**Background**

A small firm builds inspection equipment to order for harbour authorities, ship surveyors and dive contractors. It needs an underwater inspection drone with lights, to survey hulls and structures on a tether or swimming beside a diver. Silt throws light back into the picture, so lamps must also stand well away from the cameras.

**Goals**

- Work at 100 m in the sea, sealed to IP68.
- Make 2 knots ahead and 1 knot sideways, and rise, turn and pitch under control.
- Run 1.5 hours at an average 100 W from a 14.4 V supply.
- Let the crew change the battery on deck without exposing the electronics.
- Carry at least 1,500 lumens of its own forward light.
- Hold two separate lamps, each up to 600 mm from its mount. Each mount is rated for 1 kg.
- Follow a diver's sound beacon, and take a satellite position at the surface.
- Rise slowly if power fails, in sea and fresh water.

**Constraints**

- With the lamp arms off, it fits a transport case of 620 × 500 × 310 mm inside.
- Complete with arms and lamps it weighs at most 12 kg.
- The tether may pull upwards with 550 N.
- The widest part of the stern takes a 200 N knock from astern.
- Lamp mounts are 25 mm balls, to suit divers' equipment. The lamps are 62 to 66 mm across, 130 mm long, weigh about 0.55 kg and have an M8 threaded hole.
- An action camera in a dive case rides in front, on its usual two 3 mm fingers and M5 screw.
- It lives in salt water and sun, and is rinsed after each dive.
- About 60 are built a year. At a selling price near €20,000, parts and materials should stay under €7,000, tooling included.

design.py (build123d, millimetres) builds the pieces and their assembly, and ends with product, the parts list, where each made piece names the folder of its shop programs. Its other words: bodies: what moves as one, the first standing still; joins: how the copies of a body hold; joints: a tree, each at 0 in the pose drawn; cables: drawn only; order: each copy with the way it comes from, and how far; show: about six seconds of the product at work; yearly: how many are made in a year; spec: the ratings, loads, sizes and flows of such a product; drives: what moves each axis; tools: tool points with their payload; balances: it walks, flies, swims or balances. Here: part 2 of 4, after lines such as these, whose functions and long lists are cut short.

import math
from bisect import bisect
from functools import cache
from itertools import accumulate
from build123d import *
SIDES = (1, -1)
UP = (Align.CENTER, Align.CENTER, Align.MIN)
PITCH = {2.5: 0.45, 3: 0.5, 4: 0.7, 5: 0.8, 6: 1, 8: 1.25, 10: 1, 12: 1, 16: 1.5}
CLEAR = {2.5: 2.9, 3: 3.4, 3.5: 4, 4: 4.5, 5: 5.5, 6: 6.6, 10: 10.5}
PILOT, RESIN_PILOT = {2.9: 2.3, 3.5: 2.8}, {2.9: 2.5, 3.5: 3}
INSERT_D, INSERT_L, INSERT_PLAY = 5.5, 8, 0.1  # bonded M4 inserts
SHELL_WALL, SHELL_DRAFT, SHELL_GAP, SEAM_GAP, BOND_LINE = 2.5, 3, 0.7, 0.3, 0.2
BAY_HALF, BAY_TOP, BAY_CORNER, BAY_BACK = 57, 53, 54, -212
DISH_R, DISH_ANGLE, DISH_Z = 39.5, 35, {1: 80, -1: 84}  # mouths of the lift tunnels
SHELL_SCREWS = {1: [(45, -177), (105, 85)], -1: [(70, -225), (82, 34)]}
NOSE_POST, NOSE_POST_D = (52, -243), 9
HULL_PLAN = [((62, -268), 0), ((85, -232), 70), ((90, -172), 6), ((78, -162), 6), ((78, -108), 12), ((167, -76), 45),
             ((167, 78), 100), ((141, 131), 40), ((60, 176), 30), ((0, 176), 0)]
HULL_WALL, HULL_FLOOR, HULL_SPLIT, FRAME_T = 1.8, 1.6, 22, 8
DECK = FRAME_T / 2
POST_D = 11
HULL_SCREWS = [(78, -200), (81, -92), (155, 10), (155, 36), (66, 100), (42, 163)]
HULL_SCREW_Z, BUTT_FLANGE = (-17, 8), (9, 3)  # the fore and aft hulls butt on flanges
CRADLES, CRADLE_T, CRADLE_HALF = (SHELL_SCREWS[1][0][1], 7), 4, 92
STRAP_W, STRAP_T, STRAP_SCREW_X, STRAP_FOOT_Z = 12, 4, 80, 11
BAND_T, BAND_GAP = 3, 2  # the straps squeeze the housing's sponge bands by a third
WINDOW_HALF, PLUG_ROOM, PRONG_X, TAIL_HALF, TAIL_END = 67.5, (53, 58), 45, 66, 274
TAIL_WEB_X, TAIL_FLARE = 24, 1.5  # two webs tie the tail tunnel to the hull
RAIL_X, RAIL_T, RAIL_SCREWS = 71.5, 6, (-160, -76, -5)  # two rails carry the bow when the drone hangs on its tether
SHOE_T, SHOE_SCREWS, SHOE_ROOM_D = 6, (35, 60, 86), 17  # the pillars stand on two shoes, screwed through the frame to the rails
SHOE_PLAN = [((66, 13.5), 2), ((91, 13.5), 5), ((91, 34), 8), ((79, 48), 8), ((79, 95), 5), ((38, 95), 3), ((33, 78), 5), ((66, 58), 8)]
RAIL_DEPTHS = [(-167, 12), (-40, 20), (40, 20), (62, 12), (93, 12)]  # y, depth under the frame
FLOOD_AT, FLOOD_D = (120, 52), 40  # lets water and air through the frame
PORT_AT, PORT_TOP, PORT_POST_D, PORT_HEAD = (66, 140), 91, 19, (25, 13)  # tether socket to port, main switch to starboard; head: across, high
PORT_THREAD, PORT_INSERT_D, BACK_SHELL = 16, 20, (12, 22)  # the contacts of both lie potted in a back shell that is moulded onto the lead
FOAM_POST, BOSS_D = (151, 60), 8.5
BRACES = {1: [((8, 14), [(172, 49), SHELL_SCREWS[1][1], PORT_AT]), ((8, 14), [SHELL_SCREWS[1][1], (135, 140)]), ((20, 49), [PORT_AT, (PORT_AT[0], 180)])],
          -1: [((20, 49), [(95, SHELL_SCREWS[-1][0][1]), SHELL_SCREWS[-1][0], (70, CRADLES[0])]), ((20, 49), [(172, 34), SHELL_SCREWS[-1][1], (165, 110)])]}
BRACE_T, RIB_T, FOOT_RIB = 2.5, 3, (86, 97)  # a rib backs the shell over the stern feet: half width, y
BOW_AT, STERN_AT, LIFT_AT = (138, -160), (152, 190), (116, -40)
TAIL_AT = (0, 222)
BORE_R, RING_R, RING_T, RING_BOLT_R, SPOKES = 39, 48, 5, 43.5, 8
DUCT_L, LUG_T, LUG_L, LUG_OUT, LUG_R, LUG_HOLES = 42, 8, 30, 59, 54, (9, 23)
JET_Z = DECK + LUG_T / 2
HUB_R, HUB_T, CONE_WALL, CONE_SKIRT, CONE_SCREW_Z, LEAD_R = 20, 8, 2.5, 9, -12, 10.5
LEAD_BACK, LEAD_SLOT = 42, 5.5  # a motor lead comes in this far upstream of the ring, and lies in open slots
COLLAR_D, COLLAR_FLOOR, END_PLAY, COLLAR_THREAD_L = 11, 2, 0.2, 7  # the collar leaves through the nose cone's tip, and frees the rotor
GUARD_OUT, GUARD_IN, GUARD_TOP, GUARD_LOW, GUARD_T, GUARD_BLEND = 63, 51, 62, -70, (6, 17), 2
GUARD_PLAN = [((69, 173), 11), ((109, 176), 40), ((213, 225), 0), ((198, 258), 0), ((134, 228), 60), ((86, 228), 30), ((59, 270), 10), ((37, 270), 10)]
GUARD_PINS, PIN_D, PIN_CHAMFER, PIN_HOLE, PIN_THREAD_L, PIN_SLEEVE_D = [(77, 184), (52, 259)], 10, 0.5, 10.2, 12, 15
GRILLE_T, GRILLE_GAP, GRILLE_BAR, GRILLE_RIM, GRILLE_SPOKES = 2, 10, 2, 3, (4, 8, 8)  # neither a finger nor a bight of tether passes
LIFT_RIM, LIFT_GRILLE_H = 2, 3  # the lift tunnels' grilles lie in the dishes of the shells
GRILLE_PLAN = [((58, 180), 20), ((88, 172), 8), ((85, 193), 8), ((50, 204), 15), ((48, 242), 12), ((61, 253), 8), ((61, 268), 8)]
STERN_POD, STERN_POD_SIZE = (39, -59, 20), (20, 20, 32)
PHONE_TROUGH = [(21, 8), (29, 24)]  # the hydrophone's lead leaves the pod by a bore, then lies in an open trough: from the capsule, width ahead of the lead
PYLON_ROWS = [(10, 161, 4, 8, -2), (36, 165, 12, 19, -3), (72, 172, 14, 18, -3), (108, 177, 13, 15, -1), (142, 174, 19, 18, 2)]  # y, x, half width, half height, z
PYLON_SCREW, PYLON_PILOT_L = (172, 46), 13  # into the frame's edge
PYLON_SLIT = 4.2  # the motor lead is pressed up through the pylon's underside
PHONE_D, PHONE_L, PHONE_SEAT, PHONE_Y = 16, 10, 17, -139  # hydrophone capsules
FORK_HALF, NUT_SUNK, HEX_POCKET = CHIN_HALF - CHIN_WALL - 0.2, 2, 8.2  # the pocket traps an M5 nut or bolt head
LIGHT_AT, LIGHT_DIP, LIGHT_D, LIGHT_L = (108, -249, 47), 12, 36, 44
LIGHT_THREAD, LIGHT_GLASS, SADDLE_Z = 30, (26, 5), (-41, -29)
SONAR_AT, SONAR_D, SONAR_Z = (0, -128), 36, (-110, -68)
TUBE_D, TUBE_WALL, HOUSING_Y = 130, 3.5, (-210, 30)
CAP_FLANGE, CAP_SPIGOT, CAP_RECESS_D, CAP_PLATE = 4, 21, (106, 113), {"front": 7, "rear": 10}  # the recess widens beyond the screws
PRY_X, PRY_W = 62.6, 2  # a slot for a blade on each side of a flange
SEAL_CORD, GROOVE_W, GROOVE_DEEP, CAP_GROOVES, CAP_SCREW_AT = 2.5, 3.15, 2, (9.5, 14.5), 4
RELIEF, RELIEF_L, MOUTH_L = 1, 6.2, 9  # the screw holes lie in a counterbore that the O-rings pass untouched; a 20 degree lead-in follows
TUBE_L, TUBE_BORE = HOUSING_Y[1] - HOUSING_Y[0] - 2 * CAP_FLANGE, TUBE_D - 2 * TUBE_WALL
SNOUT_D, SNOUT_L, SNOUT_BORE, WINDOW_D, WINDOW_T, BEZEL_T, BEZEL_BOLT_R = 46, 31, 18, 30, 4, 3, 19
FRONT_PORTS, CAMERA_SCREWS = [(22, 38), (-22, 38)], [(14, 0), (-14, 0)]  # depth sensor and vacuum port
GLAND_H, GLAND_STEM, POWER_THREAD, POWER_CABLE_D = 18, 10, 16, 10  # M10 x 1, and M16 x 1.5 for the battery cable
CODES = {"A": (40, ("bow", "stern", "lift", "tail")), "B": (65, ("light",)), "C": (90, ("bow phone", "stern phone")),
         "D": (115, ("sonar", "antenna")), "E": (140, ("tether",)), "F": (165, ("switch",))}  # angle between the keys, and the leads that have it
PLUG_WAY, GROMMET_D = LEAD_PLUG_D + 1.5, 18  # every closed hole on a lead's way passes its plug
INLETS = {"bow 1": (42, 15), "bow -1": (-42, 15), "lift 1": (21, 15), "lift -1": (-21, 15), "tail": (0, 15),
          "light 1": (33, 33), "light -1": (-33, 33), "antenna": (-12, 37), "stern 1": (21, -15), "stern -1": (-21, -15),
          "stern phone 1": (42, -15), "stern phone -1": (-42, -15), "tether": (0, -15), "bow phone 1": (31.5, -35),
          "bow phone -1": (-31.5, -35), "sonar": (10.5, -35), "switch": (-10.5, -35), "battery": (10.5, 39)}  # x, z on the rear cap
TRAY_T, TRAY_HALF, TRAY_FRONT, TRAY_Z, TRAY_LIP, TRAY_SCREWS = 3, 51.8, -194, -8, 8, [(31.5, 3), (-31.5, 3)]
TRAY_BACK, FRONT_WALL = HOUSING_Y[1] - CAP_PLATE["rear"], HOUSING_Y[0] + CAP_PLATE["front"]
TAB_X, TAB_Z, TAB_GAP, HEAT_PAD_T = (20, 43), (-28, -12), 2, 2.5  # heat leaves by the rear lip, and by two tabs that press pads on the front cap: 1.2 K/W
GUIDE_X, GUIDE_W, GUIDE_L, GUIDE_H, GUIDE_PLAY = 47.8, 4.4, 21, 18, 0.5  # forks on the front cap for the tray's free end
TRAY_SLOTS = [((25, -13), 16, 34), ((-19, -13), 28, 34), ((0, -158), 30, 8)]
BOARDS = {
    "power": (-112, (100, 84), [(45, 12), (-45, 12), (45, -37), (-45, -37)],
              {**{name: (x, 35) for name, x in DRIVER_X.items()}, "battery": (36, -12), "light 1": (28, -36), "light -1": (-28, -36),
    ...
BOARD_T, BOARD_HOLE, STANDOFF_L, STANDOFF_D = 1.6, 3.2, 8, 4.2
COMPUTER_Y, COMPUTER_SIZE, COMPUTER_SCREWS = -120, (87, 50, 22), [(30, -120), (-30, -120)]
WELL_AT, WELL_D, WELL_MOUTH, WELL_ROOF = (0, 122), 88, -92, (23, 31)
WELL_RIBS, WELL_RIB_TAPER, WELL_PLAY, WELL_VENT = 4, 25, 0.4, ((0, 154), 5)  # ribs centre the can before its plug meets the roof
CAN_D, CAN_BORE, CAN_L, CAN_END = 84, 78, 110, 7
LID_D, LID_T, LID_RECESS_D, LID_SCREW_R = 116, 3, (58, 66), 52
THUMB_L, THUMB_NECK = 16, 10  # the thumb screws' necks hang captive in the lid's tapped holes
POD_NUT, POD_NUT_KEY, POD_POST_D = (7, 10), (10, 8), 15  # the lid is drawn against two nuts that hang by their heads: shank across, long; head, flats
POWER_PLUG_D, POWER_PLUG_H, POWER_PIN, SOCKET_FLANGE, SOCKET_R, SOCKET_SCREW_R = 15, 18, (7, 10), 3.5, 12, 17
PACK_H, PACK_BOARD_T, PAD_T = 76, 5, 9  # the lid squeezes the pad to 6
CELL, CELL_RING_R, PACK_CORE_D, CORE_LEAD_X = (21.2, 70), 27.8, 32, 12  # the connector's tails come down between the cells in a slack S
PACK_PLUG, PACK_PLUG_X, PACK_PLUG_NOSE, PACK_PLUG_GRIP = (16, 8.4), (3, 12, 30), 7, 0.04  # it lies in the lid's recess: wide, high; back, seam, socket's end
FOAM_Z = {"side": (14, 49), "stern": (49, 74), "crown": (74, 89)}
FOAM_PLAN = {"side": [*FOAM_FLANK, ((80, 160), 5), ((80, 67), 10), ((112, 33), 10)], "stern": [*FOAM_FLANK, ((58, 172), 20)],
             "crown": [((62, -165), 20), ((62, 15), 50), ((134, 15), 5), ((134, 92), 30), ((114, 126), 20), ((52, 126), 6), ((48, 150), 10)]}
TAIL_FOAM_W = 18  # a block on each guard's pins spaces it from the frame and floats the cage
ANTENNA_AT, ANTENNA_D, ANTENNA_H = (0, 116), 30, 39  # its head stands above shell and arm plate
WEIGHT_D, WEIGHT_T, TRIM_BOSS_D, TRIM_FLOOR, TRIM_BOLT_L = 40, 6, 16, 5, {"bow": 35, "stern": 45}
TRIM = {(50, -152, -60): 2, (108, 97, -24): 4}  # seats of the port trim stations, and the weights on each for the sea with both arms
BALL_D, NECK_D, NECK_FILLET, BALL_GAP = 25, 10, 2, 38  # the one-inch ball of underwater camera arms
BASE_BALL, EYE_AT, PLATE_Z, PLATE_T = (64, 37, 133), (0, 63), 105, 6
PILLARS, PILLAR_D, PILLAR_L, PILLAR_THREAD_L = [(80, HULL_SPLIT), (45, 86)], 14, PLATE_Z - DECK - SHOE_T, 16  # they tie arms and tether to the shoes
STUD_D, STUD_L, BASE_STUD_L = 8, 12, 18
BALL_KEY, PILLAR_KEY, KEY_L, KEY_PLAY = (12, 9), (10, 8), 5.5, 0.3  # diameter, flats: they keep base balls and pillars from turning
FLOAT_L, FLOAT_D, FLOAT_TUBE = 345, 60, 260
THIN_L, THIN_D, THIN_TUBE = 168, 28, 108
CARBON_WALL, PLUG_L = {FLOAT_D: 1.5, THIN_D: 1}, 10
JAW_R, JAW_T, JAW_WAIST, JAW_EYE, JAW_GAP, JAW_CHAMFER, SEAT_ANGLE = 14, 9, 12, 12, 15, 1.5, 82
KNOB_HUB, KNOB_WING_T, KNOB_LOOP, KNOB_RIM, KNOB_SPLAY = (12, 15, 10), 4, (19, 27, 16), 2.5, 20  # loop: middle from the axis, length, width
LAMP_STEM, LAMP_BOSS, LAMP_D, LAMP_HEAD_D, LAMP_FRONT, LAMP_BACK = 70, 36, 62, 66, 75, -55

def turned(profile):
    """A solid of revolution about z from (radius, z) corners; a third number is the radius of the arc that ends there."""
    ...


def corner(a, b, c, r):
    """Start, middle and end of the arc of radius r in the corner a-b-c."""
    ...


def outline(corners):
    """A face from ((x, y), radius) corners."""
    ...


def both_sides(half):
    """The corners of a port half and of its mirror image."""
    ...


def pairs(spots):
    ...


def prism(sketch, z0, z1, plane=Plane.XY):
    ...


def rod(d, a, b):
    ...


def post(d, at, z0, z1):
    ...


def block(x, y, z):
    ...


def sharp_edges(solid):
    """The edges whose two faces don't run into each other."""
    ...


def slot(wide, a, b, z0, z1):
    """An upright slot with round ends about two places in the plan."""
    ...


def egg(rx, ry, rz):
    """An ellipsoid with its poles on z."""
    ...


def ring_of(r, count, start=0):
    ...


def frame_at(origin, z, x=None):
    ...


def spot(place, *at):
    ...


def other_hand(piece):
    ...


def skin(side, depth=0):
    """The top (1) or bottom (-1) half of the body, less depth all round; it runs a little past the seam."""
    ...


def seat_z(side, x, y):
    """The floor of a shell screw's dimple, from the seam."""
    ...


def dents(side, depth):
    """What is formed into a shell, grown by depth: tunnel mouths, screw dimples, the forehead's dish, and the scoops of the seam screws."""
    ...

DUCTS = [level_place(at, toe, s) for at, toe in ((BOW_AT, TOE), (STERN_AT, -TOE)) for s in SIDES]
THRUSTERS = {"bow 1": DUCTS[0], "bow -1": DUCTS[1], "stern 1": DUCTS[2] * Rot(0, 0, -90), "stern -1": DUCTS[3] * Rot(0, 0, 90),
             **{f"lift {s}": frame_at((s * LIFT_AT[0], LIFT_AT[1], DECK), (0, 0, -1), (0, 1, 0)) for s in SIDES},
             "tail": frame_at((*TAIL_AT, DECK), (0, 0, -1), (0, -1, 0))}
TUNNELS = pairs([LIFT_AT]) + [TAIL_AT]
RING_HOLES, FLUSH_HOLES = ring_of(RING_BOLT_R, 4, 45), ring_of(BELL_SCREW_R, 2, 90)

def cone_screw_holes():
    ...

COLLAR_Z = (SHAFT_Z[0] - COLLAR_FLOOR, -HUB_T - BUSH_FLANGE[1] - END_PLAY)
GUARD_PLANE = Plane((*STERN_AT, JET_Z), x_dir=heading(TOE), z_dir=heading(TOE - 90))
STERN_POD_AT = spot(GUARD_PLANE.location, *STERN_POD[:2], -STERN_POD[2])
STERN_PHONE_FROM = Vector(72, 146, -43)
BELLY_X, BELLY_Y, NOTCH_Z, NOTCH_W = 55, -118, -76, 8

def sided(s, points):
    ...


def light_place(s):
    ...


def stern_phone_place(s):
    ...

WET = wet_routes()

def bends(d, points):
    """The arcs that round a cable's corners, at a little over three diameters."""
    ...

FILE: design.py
@cache
def cable_way(name):
    """The room that a wet cable needs, leg by leg."""
    d, points = WET[name]
    stops = [points[0], *(p for arc in bends(d, points) for p in arc[::2]), points[-1]]
    return [rod(d + 3 + 4 * (k % 2), a - (b - a).normalized(), b + (b - a).normalized()) for k, (a, b) in enumerate(zip(stops, stops[1:]))]


def crossing(name, leg, plane):
    """Where a leg of a wet cable goes through a wall, with z along the wall's normal."""
    a, b = WET[name][1][leg:leg + 2]
    return frame_at(a + (b - a) * ((plane.origin - a).dot(plane.z_dir) / (b - a).dot(plane.z_dir)), plane.z_dir)


def hull_wall(s, edge):
    """The middle plane of a straight of the hull's wall, looking out."""
    a, b = sided(s, [at for at, _ in HULL_PLAN[edge:edge + 2]])
    out = (b - a).cross(Vector(0, 0, s)).normalized()
    return Plane(a - out * HULL_WALL / 2, z_dir=out)


TUNNEL_WAYS = [place * frame_at((BORE_R + 1, 0, -LEAD_BACK), (1, 0, 0)) for place in list(THRUSTERS.values())[len(DUCTS):]]
BOW_WAYS = [crossing(f"{name} {s}", leg, hull_wall(s, edge)) for name, leg, edge in (("bow", 4, 1), ("light", 3, 3)) for s in SIDES]
STERN_WAYS = [crossing(f"{name} {s}", leg, hull_wall(s, edge)) for name, leg, edge in (("stern", 2, 5), ("stern phone", 3, 7)) for s in SIDES]
RIB_WAYS = [crossing(name, leg, Plane.XZ.offset(-FOOT_RIB[1])) for name, leg in (("tether", 3), ("switch", 2), ("stern phone 1", 2), ("stern phone -1", 2))]
PLUG_WAYS = {1: TUNNEL_WAYS + BOW_WAYS + [crossing("tail", 4, hull_wall(1, 8))], -1: STERN_WAYS + RIB_WAYS}


# ---------------------------------------------------------------- frame and inner hull
def hull_plan(grow=0):
    with BuildSketch(mode=Mode.PRIVATE) as sketch:
        add(outline(both_sides(HULL_PLAN)))
        if grow:
            offset(amount=grow, kind=Kind.INTERSECTION)
    return sketch.sketch


def frame_outline():
    def tab(duct, z):
        return tuple(spot(duct, RING_R + 1, 0, z))[:2]

    front, back = HOUSING_Y[0] - 0.3, HOUSING_Y[1] + 0.3
    return outline(both_sides([(PLUG_ROOM, 3.5), ((PLUG_ROOM[0], back), 3), ((WINDOW_HALF, back), 3.5), ((WINDOW_HALF, front), 3.5), ((PRONG_X, front), 3), ((PRONG_X, NOSE_POST[1] - 8), 5), *HULL_PLAN[:4],
                               ((HULL_PLAN[3][0][0], -146), 4), (tab(DUCTS[0], -2), 3), (tab(DUCTS[0], 48), 4), *HULL_PLAN[5:8], (tab(DUCTS[2], -28), 6),
                               (tab(DUCTS[2], 32), 4), ((TAIL_HALF, 204), 12), ((TAIL_HALF, TAIL_END), 16)]))


def frame_openings():
    return [(at, 2 * BORE_R) for at in TUNNELS] + [(WELL_AT, WELL_D)] + [(at, FLOOD_D) for at in pairs([FLOOD_AT])]


STRAP_SCREWS = [(STRAP_SCREW_X, y) for y in CRADLES]
RAIL_HOLES, SHOE_HOLES = (pairs([(RAIL_X, y) for y in row]) for row in (RAIL_SCREWS, SHOE_SCREWS))
RAIL_TAPS = [((y, 0, RAIL_T / 2), (0, -1, 0), 3, 8.5) for y in RAIL_SCREWS + SHOE_SCREWS]
FRAME_HALF = HULL_PLAN[5][0][0]
EDGE_HOLES = [((s * FRAME_HALF, PYLON_SCREW[1], 0), (-s, 0, 0), PILOT[3.5], PYLON_PILOT_L) for s in SIDES]


def frame_holes():
    """Drilled holes by diameter."""
    return {PILOT[2.9]: [(x + dx, y + dy) for x, y in TUNNELS for dx, dy in RING_HOLES],
            PILOT[3.5]: [tuple(spot(duct, LUG_R, 0, z))[:2] for duct in DUCTS for z in LUG_HOLES],
            CLEAR[3]: RAIL_HOLES + SHOE_HOLES, CLEAR[3.5]: pairs(HULL_SCREWS + [NOSE_POST]), CLEAR[4]: pairs(STRAP_SCREWS),
            PIN_HOLE: pairs(GUARD_PINS), PLUG_WAY: pairs([PORT_AT]), SHOE_ROOM_D: pairs(PILLARS)}


def make_frame():
    with BuildPart() as part:
        with BuildSketch():
            add(frame_outline())
            for at, d in frame_openings():
                with Locations(at):
                    Circle(d / 2, mode=Mode.SUBTRACT)
        extrude(amount=DECK, both=True)
        for d, spots in frame_holes().items():
            with Locations(*spots):
                Hole(d / 2)
        for at, along, d, deep in EDGE_HOLES:
            add(frame_at(at, along) * turned([(0, 0), (d / 2, 0), (d / 2, deep - 0.3 * d), (0, deep)]), mode=Mode.SUBTRACT)
    return part.part


def rail_outline():
    """As cut from plate: x runs aft, and the edge y = 0 lies against the frame."""
    return outline([((RAIL_DEPTHS[0][0], 0), 0), *(((y, -deep), 4) for y, deep in RAIL_DEPTHS), ((RAIL_DEPTHS[-1][0], 0), 0)])


def make_rail():
    with BuildPart() as part:
        extrude(rail_outline(), amount=RAIL_T)
        add([tapped(*hole) for hole in RAIL_TAPS], mode=Mode.SUBTRACT)
    return part.part


def make_pillar_shoe():
    with BuildPart() as part:
        with BuildSketch():
            add(outline(SHOE_PLAN))
            with Locations(*PILLARS):
                add(keyhole(*PILLAR_KEY), mode=Mode.SUBTRACT)
            with Locations(*SHOE_HOLES[::2]):
                Circle(CLEAR[3] / 2, mode=Mode.SUBTRACT)
        extrude(amount=SHOE_T)
    return part.part


def shoe_room(s):
    with BuildSketch(mode=Mode.PRIVATE) as sketch:
        add(outline([((s * x, y), r) for (x, y), r in SHOE_PLAN]))
        offset(amount=0.4)
    return sketch.sketch


def tunnel(side, end, flare=0):
    """A thrust tunnel's wall and its bore; above the frame it widens over the thruster's ring."""
    bore = [(RING_R + 1, DECK), (RING_R + 1, 13), (BORE_R, 27)] if side > 0 else [(BORE_R, DECK)]
    bore += [(BORE_R, end - 3 * flare), (BORE_R + flare, end)] if flare else [(BORE_R, end)]
    return [turned([(r, side * z) for r, z in [(0, DECK), *((r + wall, z) for r, z in bore), (0, end)]]) for wall in (2, 0)]


def saddle(s):
    """The slit collar of a headlight, and what is cut from it."""
    place, r, middle = light_place(s), LIGHT_D / 2, sum(SADDLE_Z) / 2
    solid = [post(LIGHT_D + 6, (0, 0), *SADDLE_Z), block((-s * 21.5, -s * 10), (-15, 12), SADDLE_Z), block((s * r, s * (r + 11)), (-10, 4), SADDLE_Z)]
    cut = [post(LIGHT_D + 0.1, (0, 0), -LIGHT_L - 2, 0), block((0, s * 40), (-0.75, 0.75), (-LIGHT_L, 0)),
           rod(RESIN_PILOT[2.9], (s * (r + 6.5), -11, middle), (s * (r + 6.5), 0, middle)), rod(CLEAR[3], (s * (r + 6.5), 0, middle), (s * (r + 6.5), 5, middle))]
    return [place * p for p in solid], [place * p for p in cut]


def shell_seats(side):
    """The threaded inserts for a shell's screws: the way each looks, and the middle of its face."""
    return [(side, x, y, side * (seat_z(side, x, y) - SHELL_WALL)) for x, y in pairs(SHELL_SCREWS[side])]


POD_POSTS = pairs([(LID_SCREW_R, WELL_AT[1])])
STRAP_SEATS = [(1, *at, -DECK) for at in pairs(STRAP_SCREWS)]
SOCKET_SEATS = [(1, s * SOCKET_SCREW_R, WELL_AT[1], WELL_ROOF[1]) for s in SIDES]
CRADLE_R = TUBE_D / 2 + BAND_GAP
GUARD_FACE = {1: JET_Z + GUARD_TOP, -1: JET_Z + GUARD_LOW}
GUARD_SEAT = {1: GUARD_FACE[1] - GUARD_T[0], -1: GUARD_FACE[-1] + GUARD_T[1]}


def insert_hole(looks, x, y, z):
    return post(INSERT_D + INSERT_PLAY, (x, y), z, z - looks * (INSERT_L + 3))


def pod_nut_room(at):
    """The nut drops down a keyed shaft onto a ledge; a cross hole lets the air out."""
    (shank_d, long), vent = POD_NUT, Vector(*at, -DECK - HULL_FLOOR - 2.5)
    return [Pos(at) * prism(keyhole(*POD_NUT_KEY), WELL_MOUTH + long, -DECK), post(shank_d + KEY_PLAY, at, WELL_MOUTH, -DECK), rod(4, vent, vent + (math.copysign(POD_POST_D, at[0]), 0, 0))]


def well_ribs():
    wall, crest = WELL_D / 2, CAN_D / 2 + WELL_PLAY
    rib = outline([(at, 0) for at in ((wall + 0.5, WELL_MOUTH), (wall + 0.5, -DECK), (crest, -DECK), (crest, WELL_MOUTH + WELL_RIB_TAPER))])
    return [Pos(WELL_AT) * turn * prism(rib, -RIB_T / 2, RIB_T / 2, Plane.XZ) for turn in (Rot(0, 0, 360 * (k + 0.5) / WELL_RIBS) for k in range(WELL_RIBS))]


def girth(r, y):
    """A disc round the housing's axis, as wide as a strap."""
    return rod(2 * r, (0, y - STRAP_W / 2, 0), (0, y + STRAP_W / 2, 0))


def brace_plan(corners):
    with BuildSketch(mode=Mode.PRIVATE) as sketch:
        for run in (sided(s, corners) for s in SIDES):
            for a, b in zip(run, run[1:]):
                with Locations((a + b) / 2):
                    Rectangle((b - a).length, BRACE_T, rotation=math.degrees(math.atan2(b.Y - a.Y, b.X - a.X)))
        add(hull_plan(-HULL_WALL / 2), mode=Mode.INTERSECT)
    return sketch.sketch


@cache
def hull(side):
    """The upper or lower inner hull, before it is parted for the printer."""
    base, far = side * DECK, side * 130
    with BuildPart() as part:
        with BuildSketch(Plane.XY.offset(base)):
            add(hull_plan())
            add(hull_plan(-HULL_WALL), mode=Mode.SUBTRACT)
            with Locations(*pairs([(FRAME_HALF, HULL_SPLIT)])):
                Rectangle(2 * BUTT_FLANGE[0], 2 * BUTT_FLANGE[1])
            if side < 0:
                with Locations(*[(0, y) for y in CRADLES]):
                    Rectangle(2 * CRADLE_HALF, CRADLE_T)
                with Locations(SONAR_AT):
                    Rectangle(2 * CRADLE_HALF, RIB_T)
                    Circle(SONAR_D / 2 + RIB_T)
                with Locations((0, FOOT_RIB[1])):
                    Rectangle(2 * FOOT_RIB[0], RIB_T)
            add(hull_plan(), mode=Mode.INTERSECT)
            with Locations((0, HULL_PLAN[0][0][1])):
                Rectangle(2 * BAY_HALF + 6, 10, mode=Mode.SUBTRACT)
        extrude(amount=far)
        add([prism(brace_plan(corners), side * low, side * high) for (low, high), corners in BRACES[side]])
        add(skin(side, SHELL_WALL + SHELL_GAP), mode=Mode.INTERSECT)
        add(dents(side, SHELL_WALL + SHELL_GAP), mode=Mode.SUBTRACT)
        with BuildSketch(Plane.XY.offset(base)):
            add(hull_plan())
            with Locations(TAIL_AT):
                Circle(RING_R + 2)
                Rectangle(2 * BORE_R, 2 * BORE_R, align=(Align.CENTER, Align.MAX))
            add(outline(both_sides([((WINDOW_HALF, PLUG_ROOM[1]), 0), ((WINDOW_HALF, HOUSING_Y[0] - 1), 0), ((BAY_HALF + 3, HOUSING_Y[0] - 1), 0), ((BAY_HALF + 3, -280), 0)])), mode=Mode.SUBTRACT)
            with Locations(*pairs([FLOOD_AT])):
                Circle(FLOOD_D / 2, mode=Mode.SUBTRACT)
        extrude(amount=side * HULL_FLOOR)
        tubes = [[Pos(at) * p for p in tunnel(side, DISH_Z[side] - 5.5)] for at in pairs([LIFT_AT])]
        tubes.append([Pos(TAIL_AT) * p for p in tunnel(side, abs(GUARD_FACE[side]) - 1.5, TAIL_FLARE)])
        solid, cut = [wall for wall, _ in tubes], [bore for _, bore in tubes]
        solid += [block((s * TAIL_WEB_X, s * (TAIL_WEB_X + HULL_WALL)), (HULL_PLAN[-1][0][1] - 1, TAIL_AT[1] - HUB_R), (base, side * 40)) for s in SIDES]
        cut += [place * post(PLUG_WAY, (0, 0), -RIB_T, RIB_T) for place in PLUG_WAYS[side]]
        for looks, x, y, z in shell_seats(side):
            if y not in CRADLES:
                solid.append(post(POST_D, (x, y), base, z))
                cut.append(insert_hole(looks, x, y, z))
        for at in pairs(HULL_SCREWS):
            solid.append(post(BOSS_D, at, base, HULL_SCREW_Z[side > 0]))
            cut.append(post((CLEAR if side > 0 else RESIN_PILOT)[3.5], at, base, HULL_SCREW_Z[side > 0]))
        if side > 0:
            cut += [prism(shoe_room(s), base, base + HULL_FLOOR) for s in SIDES] + [post(CLEAR[4], at, base, base + HULL_FLOOR) for at in pairs(STRAP_SCREWS)]
            cut += [block((math.copysign(WINDOW_HALF - 1, x), x + math.copysign(4, x)), (y - 4, y + 4), (base, base + HULL_FLOOR)) for x, y in RAIL_HOLES]
            for at in pairs([FOAM_POST]):
                solid.append(post(BOSS_D, at, base, FOAM_Z["stern"][1]))
                cut.append(post(RESIN_PILOT[3.5], at, FOAM_Z["stern"][1], FOAM_Z["stern"][1] - 14))
            solid += [place * post(GROMMET_D + 5, (0, 0), -3, 1.1) for place in TUNNEL_WAYS]
            cut += [place * post(GROMMET_D + 1, (0, 0), -4, -0.9) for place in TUNNEL_WAYS]
            stalk, head, neck = PORT_POST_D / 2, PORT_HEAD[0] / 2, PORT_TOP - PORT_HEAD[1]
            port_post = turned([(0, base), (stalk, base), (stalk, neck - 6), (head, neck), (head, PORT_TOP), (0, PORT_TOP)])
            solid += [post(WELL_D + 2 * HULL_WALL, WELL_AT, base, WELL_ROOF[1])] + [Pos(at) * port_post for at in pairs([PORT_AT])]
            (under, over), throat = WELL_ROOF, POWER_PLUG_D / 2 + 1
            cut += [post(WELL_D, WELL_AT, base, under), Pos(WELL_AT) * turned([(0, under), (throat + 4, under), (throat, under + 4), (throat, over), (0, over)])]
            cut += [post(WELL_VENT[1], WELL_VENT[0], under, over)] + [insert_hole(*seat) for seat in SOCKET_SEATS]
            cut += [post(d, at, z, PORT_TOP) for at in pairs([PORT_AT]) for d, z in ((PORT_INSERT_D + INSERT_PLAY, PORT_TOP - INSERT_L), (PORT_THREAD + 1, PORT_TOP - GLAND_STEM - 1), (PLUG_WAY, base))]
            for s in SIDES:
                solid, cut = solid + saddle(s)[0], cut + saddle(s)[1]
        else:
            solid += [post(WELL_D + 2 * HULL_WALL, WELL_AT, base, WELL_MOUTH), block((-LID_SCREW_R, LID_SCREW_R), (WELL_AT[1] - 5, WELL_AT[1] + 5), (base, WELL_MOUTH + 0.5))]
            solid += [post(POD_POST_D, at, base, WELL_MOUTH + 0.5) for at in POD_POSTS] + [post(POST_D, seat[1:3], base, HULL_SCREW_Z[0]) for seat in STRAP_SEATS]
            cut += [room for at in POD_POSTS for room in pod_nut_room(at)] + [insert_hole(*seat) for seat in STRAP_SEATS]
            for x, y, z in pairs(TRIM):
                solid.append(post(TRIM_BOSS_D, (x, y), base, z))
                solid += [block((x - RIB_T / 2, x + RIB_T / 2), (CRADLES[0], SONAR_AT[1]), (base, z))] * (y < 0)
                cut += [post(CLEAR[5], (x, y), base, z), Pos(x, y) * hexagon(HEX_POCKET, z + TRIM_FLOOR, base)]
            solid += [girth(CRADLE_R + 3, y) & block((-100, 100), (-300, 300), (base, far)) for y in CRADLES]
            cut += [girth(CRADLE_R, y) for y in CRADLES]
            (first, _), (_, deep), *_, (last, _) = RAIL_DEPTHS
            cut += [block((s * (RAIL_X - 2 * RAIL_T), s * (RAIL_X + RAIL_T / 2 + 0.4)), (first - 1, last + 1), (base, base - deep - 1)) for s in SIDES]
            cut += [post(d, at, base, base - HULL_FLOOR) for d, spots in ((9, PILLARS), (PLUG_WAY, [PORT_AT])) for at in pairs(spots)]
            cut += [post(WELL_D, WELL_AT, base, far), post(SONAR_D + 0.4, SONAR_AT, SONAR_Z[1], far)]
            outlet = WET["sonar"][1][-1]
            notches = [tuple(outlet + (0, RIB_T, 0)), (outlet.X, CRADLES[1], NOTCH_Z), *pairs([(BELLY_X, CRADLES[1], NOTCH_Z), (HULL_PLAN[4][0][0], BELLY_Y, NOTCH_Z)])]
            cut += [block((x - NOTCH_W / 2, x + NOTCH_W / 2), (y - 5, y + 5), (z, far)) for x, y, z in notches]
        add(solid)
        add(cut, mode=Mode.SUBTRACT)
        if side < 0:
            add(well_ribs())
        add(rod(TUBE_D + 2, (0, HOUSING_Y[0], 0), (0, HOUSING_Y[1], 0)), mode=Mode.SUBTRACT)
        for name in WET:
            if side * INLETS[name][1] > 0 and not name.startswith(("battery", "antenna", "bow phone")):
                add(cable_way(name)[2:], mode=Mode.SUBTRACT)
    return part.part


def hull_part(side, span, across=(-200, 200)):
    with BuildPart() as part:
        add(hull(side))
        add(block(across, span, (-150, 150)), mode=Mode.INTERSECT)
    return part.part


@cache
def make_port_fore_hull():
    return hull_part(1, (-300, HULL_SPLIT - 0.2), (0, 200))


def make_starboard_fore_hull():
    return other_hand(make_port_fore_hull())


def make_upper_aft_hull():
    return hull_part(1, (HULL_SPLIT + 0.2, 300))


def make_lower_fore_hull():
    return hull_part(-1, (-300, HULL_SPLIT))


def make_lower_aft_hull():
    return hull_part(-1, (HULL_SPLIT, 300))


def strap(y):
    """Holds the housing in a cradle; the fore strap carries two posts for the top shell."""
    sole, toe, seats = DECK + HULL_FLOOR, STRAP_SCREW_X + 4.5, [seat for seat in shell_seats(1) if seat[2] == y]
    with BuildPart() as part:
        with BuildSketch(Plane.XZ.offset(-y)):
            Circle(CRADLE_R + STRAP_T)
            Rectangle(2 * toe, 2 * STRAP_FOOT_Z)
        extrude(amount=STRAP_W / 2, both=True)
        for looks, x, _, z in seats:
            add(block((x - POST_D / 2, x + POST_D / 2), (y - STRAP_W / 2, y + STRAP_W / 2), (sole, z)))
            add(insert_hole(looks, x, y, z), mode=Mode.SUBTRACT)
        split(bisect_by=Plane.XY.offset(sole))
        add([girth(CRADLE_R, y)] + [post(CLEAR[4], at, sole, STRAP_FOOT_Z) for at in pairs([(STRAP_SCREW_X, y)])], mode=Mode.SUBTRACT)
    return part.part


def make_fore_strap():
    return strap(CRADLES[0])


def make_aft_strap():
    return strap(CRADLES[1])


@cache
def make_port_guard():
    root, under, over = -100, GUARD_TOP - GUARD_T[0], GUARD_LOW + GUARD_T[1]
    hoop = [((root, GUARD_TOP), 0), ((GUARD_OUT, GUARD_TOP), 52), ((GUARD_OUT, GUARD_LOW), 48), ((root, GUARD_LOW), 0),
            ((root, over), 0), ((GUARD_IN, over), 46), ((GUARD_IN, under), 48), ((root, under), 0)]
    phone = stern_phone_place(1)
    lead, r = STERN_PHONE_FROM - phone.position, PHONE_D / 2
    with BuildPart() as part:
        with BuildSketch(GUARD_PLANE):
            add(outline(hoop))
        extrude(amount=-130)
        add(prism(outline(GUARD_PLAN), -100, 100), mode=Mode.INTERSECT)
        fillet(sharp_edges(part.part), GUARD_BLEND)
        add(frame_at(STERN_POD_AT, GUARD_PLANE.z_dir, GUARD_PLANE.x_dir) * egg(*STERN_POD_SIZE))
        for back, ahead in PHONE_TROUGH:
            with BuildSketch(Plane(spot(phone, 0, 0, -back), x_dir=Vector(0, 0, 1).cross(lead), z_dir=lead)):
                add(outline([((-r, 3 * r), 0), ((-r, -r), r - 1), ((ahead, -r), r - 1), ((ahead, 3 * r), 0)]))
            extrude(amount=lead.length, mode=Mode.SUBTRACT)
        add([phone * post(PHONE_D + 0.4, (0, 0), 0, 20), rod(PLUG_WAY, STERN_PHONE_FROM, phone.position)], mode=Mode.SUBTRACT)
        add([post(PIN_HOLE, at, *GUARD_FACE.values()) for at in GUARD_PINS], mode=Mode.SUBTRACT)
    return part.part


def make_starboard_guard():
    return other_hand(make_port_guard())


PIN_L = GUARD_TOP - GUARD_LOW
PIN_TAPS = [((0, 0, z), (0, 0, s), 5, PIN_THREAD_L) for z, s in zip((0, PIN_L), SIDES)]


def make_guard_pin():
    with BuildPart() as part:
        Cylinder(PIN_D / 2, PIN_L, align=UP)
        chamfer(part.edges().filter_by(GeomType.CIRCLE), PIN_CHAMFER)
        add([tapped(*hole) for hole in PIN_TAPS], mode=Mode.SUBTRACT)
    return part.part


def make_guard_sleeve():
    return sleeve(PIN_SLEEVE_D, CLEAR[PIN_D], -DECK - GUARD_SEAT[-1])


def make_tail_grille():
    step, first = GRILLE_GAP + GRILLE_BAR, GRILLE_GAP / 2
    with BuildPart() as part:
        with BuildSketch():
            add(outline(both_sides(GRILLE_PLAN)))
            with Locations(TAIL_AT):
                Circle(first + len(GRILLE_SPOKES) * step + GRILLE_RIM)
                Circle(first, mode=Mode.SUBTRACT)
                for k, spokes in enumerate(GRILLE_SPOKES, 1):
                    add(grille_row(first + k * step, spokes), mode=Mode.SUBTRACT)
            with Locations(*pairs(GUARD_PINS)):
                Circle(CLEAR[5] / 2, mode=Mode.SUBTRACT)
        extrude(amount=GRILLE_T)
    return part.part


def make_lift_grille():
    """Bonded into the dish round a lift tunnel's mouth; z runs out of the shell."""
    first, edge = GRILLE_GAP / 2, DISH_R - 0.1
    step = (DISH_R - LIFT_RIM - first) / len(GRILLE_SPOKES)
    with BuildPart() as part:
        add(turned([(first, 0), (edge, 0), (edge + LIFT_GRILLE_H * math.tan(math.radians(DISH_ANGLE)), LIFT_GRILLE_H), (first, LIFT_GRILLE_H)]))
        with BuildSketch():
            for k, spokes in enumerate(GRILLE_SPOKES, 1):
                add(grille_row(first + k * step, spokes, step - GRILLE_BAR))
        extrude(amount=LIFT_GRILLE_H, mode=Mode.SUBTRACT)
    return part.part


def grille_row(r, spokes, gap=GRILLE_GAP):
    with BuildSketch(mode=Mode.PRIVATE) as sketch:
        Circle(r)
        Circle(r - gap, mode=Mode.SUBTRACT)
        with PolarLocations(r, spokes):
            Rectangle(2 * r, GRILLE_BAR, mode=Mode.SUBTRACT)
        fillet(sketch.vertices(), GRILLE_T / 2)
    return sketch.sketch


@cache
def make_port_pylon():
    """The stern thruster's nose, drawn out to the hull to carry the motor lead."""
    place, (d, route) = THRUSTERS["stern 1"], WET["stern 1"]
    with BuildPart() as part:
        for y, x, wide, high, z in PYLON_ROWS:
            with BuildSketch(Plane((x, y, z), x_dir=(0, 0, -1), z_dir=(0, 1, 0))):
                with BuildLine():
                    Spline(*[(a * high, b * wide) for a, b in ring_of(1, 12)], periodic=True)
                make_face()
        for z in (-HUB_T - 16, -HUB_T):
            with BuildSketch(Plane(place).offset(z)):
                with BuildLine():
                    Spline(*ring_of(HUB_R, 12), periodic=True)
                make_face()
        loft()
        add(prism(hull_plan(0.4), -50, 50), mode=Mode.SUBTRACT)
        edge, head = Vector(FRAME_HALF, PYLON_SCREW[1]), Vector(PYLON_SCREW)
        add(rod(FRAME_T - 0.6, edge, head))
        add([rod(CLEAR[3.5], edge, head), rod(7.5, head, head + (20, 0, 0))], mode=Mode.SUBTRACT)
        add([place * p for p in cone_screw_holes() + [post(2 * (HUB_R - CONE_WALL), (0, 0), 0, -HUB_T - CONE_SKIRT), post(COLLAR_D + 1, (0, 0), 0, COLLAR_Z[0] - 3)]], mode=Mode.SUBTRACT)
        first, second = bends(d, route)[-2:]
        with BuildLine() as path:
            Line(route[-4], first[0])
            ThreePointArc(*first)
            Line(first[2], second[0])
            ThreePointArc(*second)
            Line(second[2], route[-1])
        with BuildSketch(Plane(route[-4], z_dir=route[-3] - route[-4])):
            Circle(d / 2 + 1)
        sweep(path=path.wire(), mode=Mode.SUBTRACT)
        run = [route[-4], *first, *second, route[-1]]
        for a, b in zip(run, run[1:]):
            strip = slot(PYLON_SLIT, tuple(a)[:2], tuple(b)[:2], -2 * HUB_R, HUB_R)
            add(strip.split(Plane(a, z_dir=(b - a).cross(Vector(0, 0, -1)).cross(b - a))), mode=Mode.SUBTRACT)
    return part.part


def make_starboard_pylon():
    return other_hand(make_port_pylon())

@cache
def foam_outline(which):
    screw, pillar, stud = (SHELL_SCREWS[1][1], POST_D + 1), (PILLARS[1], PILLAR_D + 1), (FOAM_POST, BOSS_D + 1)
    plan = FOAM_PLAN[which]
    holes = {"side": [(at, POST_D + 3) for at, _ in (screw, stud)], "stern": [screw, pillar, stud, (PORT_AT, PORT_HEAD[0] + 1)],
             "crown": [screw, *((at, pillar[1]) for at in PILLARS)]}[which]
    if which != "side":
        plan, holes = both_sides(plan), both_sides(holes)
        holes.append((ANTENNA_AT, ANTENNA_D + 1) if which == "crown" else (tuple(WET["antenna"][1][-1])[:2], PLUG_WAY))
    with BuildSketch(mode=Mode.PRIVATE) as sketch:
        add(outline(plan))
        for at, d in holes:
            with Locations(at):
                Circle(d / 2, mode=Mode.SUBTRACT)
    return sketch.sketch


def make_side_foam():
    return prism(foam_outline("side"), *FOAM_Z["side"])


def make_stern_foam():
    return prism(foam_outline("stern"), *FOAM_Z["stern"])


def make_crown_foam():
    return prism(foam_outline("crown"), *FOAM_Z["crown"])


def make_tail_foam():
    with BuildPart() as part:
        add(slot(TAIL_FOAM_W, *GUARD_PINS, DECK, GUARD_SEAT[1]))
        add([post(CLEAR[PIN_D], at, DECK, GUARD_SEAT[1]) for at in GUARD_PINS], mode=Mode.SUBTRACT)
    return part.part


def make_trim_weight():
    with BuildPart() as part:
        with BuildSketch():
            Circle(WEIGHT_D / 2)
            Circle(CLEAR[5] / 2, mode=Mode.SUBTRACT)
        extrude(amount=WEIGHT_T)
    return part.part


# ---------------------------------------------------------------- pressure housing: a cap's z runs inward from its outer face
def spigot(bore, start, grooves=CAP_GROOVES):
    """An H8/f7 plug: a step that fills the counterbore, O-ring grooves and a 20 degree lead-in."""
    r, step, floor, end = bore / 2 - 0.04, bore / 2 + RELIEF - 0.1, bore / 2 - GROOVE_DEEP, start + CAP_SPIGOT
    cuts = [p for z in grooves for p in ((r, start + z), (floor, start + z), (floor, start + z + GROOVE_W), (r, start + z + GROOVE_W))]
    return [(step, start), (step, start + RELIEF_L), (r, start + MOUTH_L - 0.5), *cuts, (r, end - 1.4), (r - 0.5, end)]


def recess(diameters, start, floor):
    """The hollow of a spigot, from its mouth to its floor."""
    (narrow, wide), step = (d / 2 for d in diameters), start + RELIEF_L + 1
    return [(wide, start + CAP_SPIGOT), (wide, step + wide - narrow), (narrow, step), (narrow, floor)]


def mouth(bore):
    """From the end face inward: a chamfer, the counterbore with the screw holes, and the lead-in to the seal bore."""
    r = bore / 2 + RELIEF
    return [(r + 0.3, 0), (r, 0.3), (r, RELIEF_L), (bore / 2, MOUTH_L)]


def cap_rim(which):
    return [(TUBE_D / 2 - 0.5, 0), (TUBE_D / 2, 0.5), (TUBE_D / 2, CAP_FLANGE), *spigot(TUBE_BORE, CAP_FLANGE), *recess(CAP_RECESS_D, CAP_FLANGE, CAP_PLATE[which])]


def pry_slots():
    return [block((s * PRY_X, s * TUBE_D), (-TUBE_D, TUBE_D), (CAP_FLANGE - PRY_W, CAP_FLANGE)) for s in SIDES]


TUBE_MOUTHS = [mouth(TUBE_BORE), [(r, TUBE_L - z) for r, z in mouth(TUBE_BORE)]]
TUBE = [(TUBE_D / 2, 0), (TUBE_D / 2, TUBE_L), *TUBE_MOUTHS[1], *TUBE_MOUTHS[0][::-1]]
REAR_CAP = [(0, 0), *cap_rim("rear"), (0, CAP_PLATE["rear"])]
WINDOW_SEAT = WINDOW_T - SNOUT_L
WINDOW_SEAL = (22, 1.5, 2, 1.15)  # O-ring bore and cord, groove width and depth
FRONT_CAP = [(WINDOW_D / 2 + 0.5, -SNOUT_L), (SNOUT_D / 2, -SNOUT_L), (SNOUT_D / 2, -3), (SNOUT_D / 2 + 3, 0, 3), *cap_rim("front"),
             (SNOUT_BORE / 2, CAP_PLATE["front"]), (SNOUT_BORE / 2, WINDOW_SEAT), (WINDOW_D / 2 + 0.5, WINDOW_SEAT)]
FRONT = frame_at((0, HOUSING_Y[0], 0), (0, 1, 0), (-1, 0, 0))
REAR = frame_at((0, HOUSING_Y[1], 0), (0, -1, 0), (1, 0, 0))


def tapped(at, along, d, deep):
    """A blind tapped hole: the thread, and the drilled run-out below it."""
    core, end = (d - PITCH[d]) / 2, deep + 2 * PITCH[d]
    return frame_at(at, along) * turned([(0, -1), (d / 2, -1), (d / 2, deep), (core, deep), (core, end), (0, end + 0.6 * core)])


def radial_taps(bore, z, deep=6.2):
    return [((0, s * spigot(bore, 0)[0][0], z), (0, -s, 0), 3, deep) for s in SIDES]


REAR_TAPS = radial_taps(TUBE_BORE, CAP_FLANGE + CAP_SCREW_AT) + [((x, z, CAP_PLATE["rear"]), (0, 0, -1), 3, 5.8) for x, z in TRAY_SCREWS]
FRONT_TAPS = (radial_taps(TUBE_BORE, CAP_FLANGE + CAP_SCREW_AT) + [((*at, CAP_PLATE["front"]), (0, 0, -1), 3, 6) for at in CAMERA_SCREWS]
              + [((*at, -SNOUT_L), (0, 0, 1), 3, 6.5) for at in ring_of(BEZEL_BOLT_R, 4, 30)])
LID_TAPS = radial_taps(CAN_BORE, CAP_SCREW_AT, 6.7)
PLUGGED = [name for name in INLETS if name != "battery"]
CODED = {code: [name for name in PLUGGED if name.rstrip(" -1") in kinds] for code, (_, kinds) in CODES.items()}
INLET_HOLES = {10: [INLETS[name] for name in PLUGGED], POWER_THREAD: [INLETS["battery"]]}


def make_housing_tube():
    with BuildPart() as part:
        add(turned(TUBE))
        add([rod(CLEAR[3], (0, -TUBE_D, z), (0, TUBE_D, z)) for z in (CAP_SCREW_AT, TUBE_L - CAP_SCREW_AT)], mode=Mode.SUBTRACT)
    return part.part


def make_rear_cap():
    with BuildPart() as part:
        add(turned(REAR_CAP))
        for d, spots in INLET_HOLES.items():
            with Locations(*spots):
                Cylinder(d / 2, CAP_PLATE["rear"], align=UP, mode=Mode.SUBTRACT)
        add([tapped(*hole) for hole in REAR_TAPS] + pry_slots(), mode=Mode.SUBTRACT)
    return part.part


def make_front_cap():
    with BuildPart() as part:
        add(turned(FRONT_CAP))
        with Locations(*FRONT_PORTS):
            Cylinder(5, CAP_PLATE["front"], align=UP, mode=Mode.SUBTRACT)
        with BuildSketch(Plane.XY.offset(WINDOW_SEAT)):
            Circle(WINDOW_SEAL[0] / 2 + WINDOW_SEAL[2])
            Circle(WINDOW_SEAL[0] / 2, mode=Mode.SUBTRACT)
        extrude(amount=WINDOW_SEAL[3], mode=Mode.SUBTRACT)
        add([tapped(*hole) for hole in FRONT_TAPS] + pry_slots(), mode=Mode.SUBTRACT)
    return part.part


WINDOW_BEZEL = [(11, 0), (SNOUT_D / 2, 0), (SNOUT_D / 2, BEZEL_T - 0.5), (SNOUT_D / 2 - 0.5, BEZEL_T), (13, BEZEL_T), (11, 1)]


def make_window_bezel():
    with BuildPart() as part:
        add(turned(WINDOW_BEZEL))
        with PolarLocations(BEZEL_BOLT_R, 4):
            Hole(CLEAR[3] / 2)
    return part.part


def make_tray():
    face, top = FRONT_WALL + TAB_GAP, TRAY_Z + TRAY_T
    tab = outline([((TRAY_FRONT, top), 0), ((face, top), 2 * TRAY_T), ((face, TAB_Z[0]), 0), ((face + TRAY_T, TAB_Z[0]), 0), ((face + TRAY_T, TRAY_Z), TRAY_T), ((TRAY_FRONT, TRAY_Z), 0)])
    with BuildPart() as part:
        with BuildSketch(Plane.YZ):
            add(outline([((TRAY_FRONT, TRAY_Z), 0), ((TRAY_BACK, TRAY_Z), 2 * TRAY_T), ((TRAY_BACK, TRAY_LIP), 0), ((TRAY_BACK - TRAY_T, TRAY_LIP), 0),
                         ((TRAY_BACK - TRAY_T, TRAY_Z + TRAY_T), TRAY_T), ((TRAY_FRONT, TRAY_Z + TRAY_T), 0)]))
        extrude(amount=TRAY_HALF, both=True)
        add([prism(tab, s * TAB_X[0], s * TAB_X[1], Plane.YZ) for s in SIDES])
        with BuildSketch(Plane.XY.offset(TRAY_Z)):
            add(tray_cutouts())
        extrude(amount=TRAY_T, mode=Mode.SUBTRACT)
        add([rod(CLEAR[3], (x, TRAY_BACK - TRAY_T, z), (x, TRAY_BACK, z)) for x, z in TRAY_SCREWS], mode=Mode.SUBTRACT)
    return part.part


def make_tray_guide():
    """A fork with a wide mouth; its back, y = 0, is bonded to the front cap."""
    slot = (TRAY_T + GUIDE_PLAY) / 2
    with BuildPart() as part:
        with BuildSketch():
            add(outline(both_sides([((GUIDE_H / 2, 0), 0), ((GUIDE_H / 2, GUIDE_L), 0), ((GUIDE_H / 2 - 2, GUIDE_L), 0), ((slot, GUIDE_L - 7), 0), ((slot, TRAY_FRONT - FRONT_WALL - 2), 0)])))
        extrude(amount=GUIDE_W / 2, both=True)
    return part.part


def board_place(which):
    if which == "acoustic":
        return Pos(0, BOARDS[which][0], TRAY_Z + TRAY_T - STANDOFF_L) * Rot(0, 180, 0)
    return Pos(0, BOARDS[which][0], TRAY_Z + STANDOFF_L)


BOARD_FIXINGS = [board_place(which) * Pos(at) for which in BOARDS for at in BOARDS[which][2]]


def tray_cutouts():
    with BuildSketch(mode=Mode.PRIVATE) as sketch:
        for at, wide, long in TRAY_SLOTS:
            with Locations(at):
                RectangleRounded(wide, long, 3)
        with Locations(*[tuple(p.position)[:2] for p in BOARD_FIXINGS]):
            Circle(STANDOFF_D / 2)
        with Locations(*COMPUTER_SCREWS):
            Circle(CLEAR[3] / 2)
    return sketch.sketch


def board(which):
    _, size, holes, _ = BOARDS[which]
    with BuildPart() as part:
        with BuildSketch():
            Rectangle(*size)
            with Locations(*holes):
                Circle(BOARD_HOLE / 2, mode=Mode.SUBTRACT)
        extrude(amount=BOARD_T)
    return part.part


def make_power_board():
    return board("power")


def make_control_board():
    return board("control")


def make_acoustic_board():
    return board("acoustic")


# ---------------------------------------------------------------- battery pod: z runs up from the can's mouth
BATTERY = Pos(*WELL_AT, WELL_MOUTH)
CAN = [(CAN_D / 2, 0), (CAN_D / 2, CAN_L - 2), (CAN_D / 2 - 2, CAN_L), (POWER_THREAD / 2, CAN_L), (POWER_THREAD / 2, CAN_L - CAN_END),
       (CAN_BORE / 2, CAN_L - CAN_END), *mouth(CAN_BORE)[::-1]]
LID = [(5, -LID_T), (LID_D / 2 - 0.5, -LID_T), (LID_D / 2, 0.5 - LID_T), (LID_D / 2, 0), *spigot(CAN_BORE, 0), *recess(LID_RECESS_D, 0, CAN_END - LID_T), (5, CAN_END - LID_T)]


def make_battery_can():
    with BuildPart() as part:
        add(turned(CAN))
        add(rod(CLEAR[3], (0, -CAN_D, CAP_SCREW_AT), (0, CAN_D, CAP_SCREW_AT)), mode=Mode.SUBTRACT)
    return part.part


def make_battery_lid():
    with BuildPart() as part:
        add(turned(LID))
        with PolarLocations(LID_SCREW_R, 2):
            Hole(4 / 2)
        add([tapped(*hole) for hole in LID_TAPS], mode=Mode.SUBTRACT)
    return part.part


def make_cell_pack():
    """Eight 21700 cells in two insulating holders, round an open core for the leads and for gas. The lower holder has the protection board and its socket."""
    (wide, high), (_, seam, end), top = PACK_PLUG, PACK_PLUG_X, PACK_BOARD_T + CELL[1]
    with BuildPart() as part:
        add([post(CAN_BORE - 0.8, (0, 0), *span) for span in ((0, PACK_BOARD_T), (top, PACK_H))])
        Hole(PACK_CORE_D / 2)
        add([post(CELL[0], at, PACK_BOARD_T, top) for at in ring_of(CELL_RING_R, 8)] + [block((seam, end), (-wide / 2, wide / 2), (-high, 0))])
        add(pack_plug_nose(-PACK_PLUG_GRIP), mode=Mode.SUBTRACT)
    return part.part


def pack_plug_nose(grow=0):
    """Two corners are cut off, so that it goes in one way only."""
    y, z = ((size + grow) / 2 - 1 for size in PACK_PLUG)
    section = outline([((u, v - PACK_PLUG[1] / 2), 0) for u, v in ((-y, -z), (y - 2, -z), (y, 2 - z), (y, z - 2), (y - 2, z), (-y, z))])
    return prism(section, PACK_PLUG_X[1], PACK_PLUG_X[1] + PACK_PLUG_NOSE, Plane.YZ)


def make_pack_plug():
    wide, high = PACK_PLUG
    with BuildPart() as part:
        add([block(PACK_PLUG_X[:2], (-wide / 2, wide / 2), (-high, 0)), pack_plug_nose()])
    return part.part


POD_NUT_L, POD_NUT_RECESS = POD_NUT[1] + KEY_L, THUMB_NECK - LID_T  # the recess takes a slackened thumb screw's thread
POD_NUT_SIDE = [(POD_NUT[0] / 2 - 0.3, 0), (POD_NUT[0] / 2, 0.3), (POD_NUT[0] / 2, POD_NUT[1]), (POD_NUT_KEY[0] / 2, POD_NUT[1]), (POD_NUT_KEY[0] / 2, POD_NUT_L)]


def make_pod_nut():
    """The lid bears on the face z = 0, so the thumb screw's preload stays in metal; the head hands only the pod's weight to the hull."""
    with BuildPart() as part:
        add(turned([(0, 0), *POD_NUT_SIDE, (0, POD_NUT_L)]))
        add([post(CLEAR[4], (0, 0), 0, POD_NUT_RECESS), post(4, (0, 0), 0, POD_NUT_L)], mode=Mode.SUBTRACT)
        add(key_flats(*POD_NUT_KEY, POD_NUT_L), mode=Mode.SUBTRACT)
    return part.part


# ---------------------------------------------------------------- headlights: z runs along the beam from the bezel's face
GLASS_Z, LED_Z, LIGHT_SEAL_Z = -12, -24, -14.5
LIGHT_FINS = (-8, -13, -18, -23)
LIGHT_BODY = [(LIGHT_THREAD / 2, -3), (LIGHT_D / 2, -3), *[p for z in LIGHT_FINS for p in ((LIGHT_D / 2, z), (LIGHT_D / 2 - 1, z), (LIGHT_D / 2 - 1, z - 2), (LIGHT_D / 2, z - 2))],
              (LIGHT_D / 2, 1 - LIGHT_L), (LIGHT_D / 2 - 1, -LIGHT_L), (5, -LIGHT_L), (5, 12 - LIGHT_L), (4.5, 12 - LIGHT_L), (4.5, 14 - LIGHT_L), (2.5, 15.2 - LIGHT_L),
              (2.5, LED_Z), (10.5, LED_Z), (10.5, GLASS_Z - LIGHT_GLASS[1]), (13.1, GLASS_Z - LIGHT_GLASS[1]), (13.1, LIGHT_SEAL_Z - 1), (14.2, LIGHT_SEAL_Z - 1),
              (14.2, LIGHT_SEAL_Z + 1), (13.1, LIGHT_SEAL_Z + 1), (13.1, GLASS_Z), (15.2, GLASS_Z), (15.2, GLASS_Z + 2), (LIGHT_THREAD / 2, GLASS_Z + 2)]
LIGHT_BEZEL = [(10.5, GLASS_Z), (14.3, GLASS_Z), (LIGHT_THREAD / 2, GLASS_Z + 0.7), (LIGHT_THREAD / 2, -5), (14.2, -5), (14.2, -3), (LIGHT_D / 2, -3),
               (LIGHT_D / 2, -0.8), (LIGHT_D / 2 - 0.8, 0), (15.5, 0), (15, -1.5), (12.5, -1.5), (10.5, GLASS_Z + 1)]


def make_light_body():
    return turned(LIGHT_BODY)


def make_light_bezel():
    return turned(LIGHT_BEZEL)


# ---------------------------------------------------------------- arms: a ball's centre is its piece's origin, the neck points to -z
def ball(rim, cone=0):
    """A ball with the groove for its friction ring, and its neck, down to the rim of a flat or conical shoulder."""
    r, neck, w = BALL_D / 2, NECK_D / 2, GROOVE_W / 2
    out, share = neck + NECK_FILLET, BALL_D / (BALL_D + 2 * NECK_FILLET)
    drop, top, lip = math.sqrt((r + NECK_FILLET) ** 2 - out ** 2), r - 0.5, math.sqrt(r * r - w * w)
    start, _, end = corner(Vector(neck, 0), Vector(neck, rim[1] + cone), Vector(rim), NECK_FILLET)
    return [(0, top), (math.sqrt(r * r - top * top), top), (lip, w, r), (r - GROOVE_DEEP, w), (r - GROOVE_DEEP, -w), (lip, -w), (out * share, -drop * share, r),
            (neck, -drop, -NECK_FILLET), (neck, start.Y), (end.X, end.Y, -NECK_FILLET), rim]


def link_end(d, reach, cone):
    plug = d / 2 - CARBON_WALL[d] - 0.08
    return ball((d / 2, 2 - reach), cone) + [(d / 2, -reach), (plug, -reach), (plug, 0.6 - reach - PLUG_L), (plug - 0.4, -reach - PLUG_L),
                                             (d / 2 - 4, -reach - PLUG_L), (d / 2 - 4, -reach - 1), (0, -reach - 1)]


def stud_ball(seat, length, key=0):
    r, root, end = STUD_D / 2, -seat - key, -seat - length
    collar = [(10, 3.5 - seat), (10, -seat)] + [(BALL_KEY[0] / 2, -seat), (BALL_KEY[0] / 2, root)] * (key > 0)
    return ball((9.5, 4 - seat)) + collar + [(r - 0.9, root), (r - 0.9, root - 2), (r, root - 2), (r, end + 0.9), (r - 0.9, end), (0, end)]


FLOAT_END, THIN_END = link_end(FLOAT_D, (FLOAT_L - FLOAT_TUBE) / 2, 13), link_end(THIN_D, (THIN_L - THIN_TUBE) / 2, 2)
BASE_STUD, LAMP_STUD = stud_ball(BASE_BALL[2] - PLATE_Z - PLATE_T, BASE_STUD_L, KEY_L), stud_ball(LAMP_STEM - LAMP_BOSS, STUD_L)


def make_float_end():
    return turned(FLOAT_END)


def make_thin_end():
    return turned(THIN_END)


def key_flats(d, flats, shoulder):
    return [block((-d, d), (s * flats / 2, s * d), (shoulder, shoulder - KEY_L)) for s in SIDES]


def keyhole(d, flats):
    with BuildSketch(mode=Mode.PRIVATE) as sketch:
        Circle(d / 2 + KEY_PLAY)
        Rectangle(2 * d, flats + KEY_PLAY, mode=Mode.INTERSECT)
    return sketch.sketch


def make_base_ball():
    with BuildPart() as part:
        add(turned(BASE_STUD))
        add(key_flats(*BALL_KEY, PLATE_Z + PLATE_T - BASE_BALL[2]), mode=Mode.SUBTRACT)
    return part.part


def make_lamp_ball():
    return turned(LAMP_STUD)


PILLAR_TAPS = [((0, 0, z), (0, 0, s), 5, PILLAR_THREAD_L) for z, s in zip((-KEY_L, PILLAR_L), SIDES)]
PILLAR = [(0, -KEY_L), (PILLAR_KEY[0] / 2 - 0.5, -KEY_L), (PILLAR_KEY[0] / 2, 0.5 - KEY_L), (PILLAR_KEY[0] / 2, 0), (PILLAR_D / 2, 0),
          (PILLAR_D / 2, PILLAR_L - 0.5), (PILLAR_D / 2 - 0.5, PILLAR_L), (0, PILLAR_L)]


def make_pillar():
    with BuildPart() as part:
        add(turned(PILLAR))
        add(key_flats(*PILLAR_KEY, 0), mode=Mode.SUBTRACT)
        add([tapped(*hole) for hole in PILLAR_TAPS], mode=Mode.SUBTRACT)
    return part.part


def make_arm_plate():
    (x0, y0), (x1, y1) = PILLARS
    with BuildPart() as part:
        with BuildSketch():
            add(outline(both_sides([((x0 + 8, y0 - 8), 8), ((x0 + 8, BASE_BALL[1]), 14), ((x1 + 6, y1 + 9), 9), ((x1 - 12, y1 + 9), 6), ((16, EYE_AT[1] + 14), 10)])))
            with Locations((0, BASE_BALL[1])):
                SlotOverall(84, 20, mode=Mode.SUBTRACT)
            with Locations(*pairs([BASE_BALL[:2]])):
                add(keyhole(*BALL_KEY), mode=Mode.SUBTRACT)
            for spots, d in ((pairs(PILLARS), CLEAR[5]), ([EYE_AT], 6)):
                with Locations(*spots):
                    Circle(d / 2, mode=Mode.SUBTRACT)
        extrude(amount=PLATE_T)
    return part.part


SEAT_R = (BALL_D / 2 - JAW_GAP / 2 * math.sin(math.radians(SEAT_ANGLE / 2))) / math.cos(math.radians(SEAT_ANGLE / 2))  # where a seat meets the jaw's face


def jaw_outline():
    with BuildSketch(mode=Mode.PRIVATE) as sketch:
        with Locations(*ring_of(BALL_GAP / 2, 2)):
            Circle(JAW_R)
        Rectangle(BALL_GAP, 2 * JAW_WAIST)
        fillet([v for v in sketch.vertices() if abs(v.X) < BALL_GAP / 2 and abs(v.Y) > 1], 10)
    return sketch.sketch


def jaw(hole):
    with BuildPart() as part:
        with BuildSketch():
            add(jaw_outline())
        extrude(amount=JAW_T)
        chamfer(part.faces().sort_by(Axis.Z)[-1].edges(), JAW_CHAMFER)
        Hole(hole / 2)
        with Locations(*[Pos(at) * Rot(180, 0, 0) for at in ring_of(BALL_GAP / 2, 2)]):
            CounterSinkHole(JAW_EYE / 2, SEAT_R, counter_sink_angle=SEAT_ANGLE)
    return part.part


def make_screw_jaw():
    return jaw(6)


def make_loose_jaw():
    return jaw(CLEAR[6])


def knob_loops(rim):
    middle, long, wide = KNOB_LOOP
    with BuildSketch(mode=Mode.PRIVATE) as sketch:
        for s in SIDES:
            with Locations((s * middle, KNOB_HUB[1] - 2)):
                SlotOverall(long - 2 * rim, wide - 2 * rim, rotation=s * KNOB_SPLAY)
    return sketch.sketch


def knob_outline():
    wide, high, _ = KNOB_HUB
    with BuildSketch(mode=Mode.PRIVATE) as sketch:
        add(knob_loops(0))
        add(outline(both_sides([((wide / 2, 0), 0), ((KNOB_LOOP[0], 5), 0), ((KNOB_LOOP[0], high), 0)])))
        fillet([v for v in sketch.vertices() if abs(v.Y - high) < 1e-6 and abs(v.X) < KNOB_LOOP[0]], 3)
    return sketch.sketch
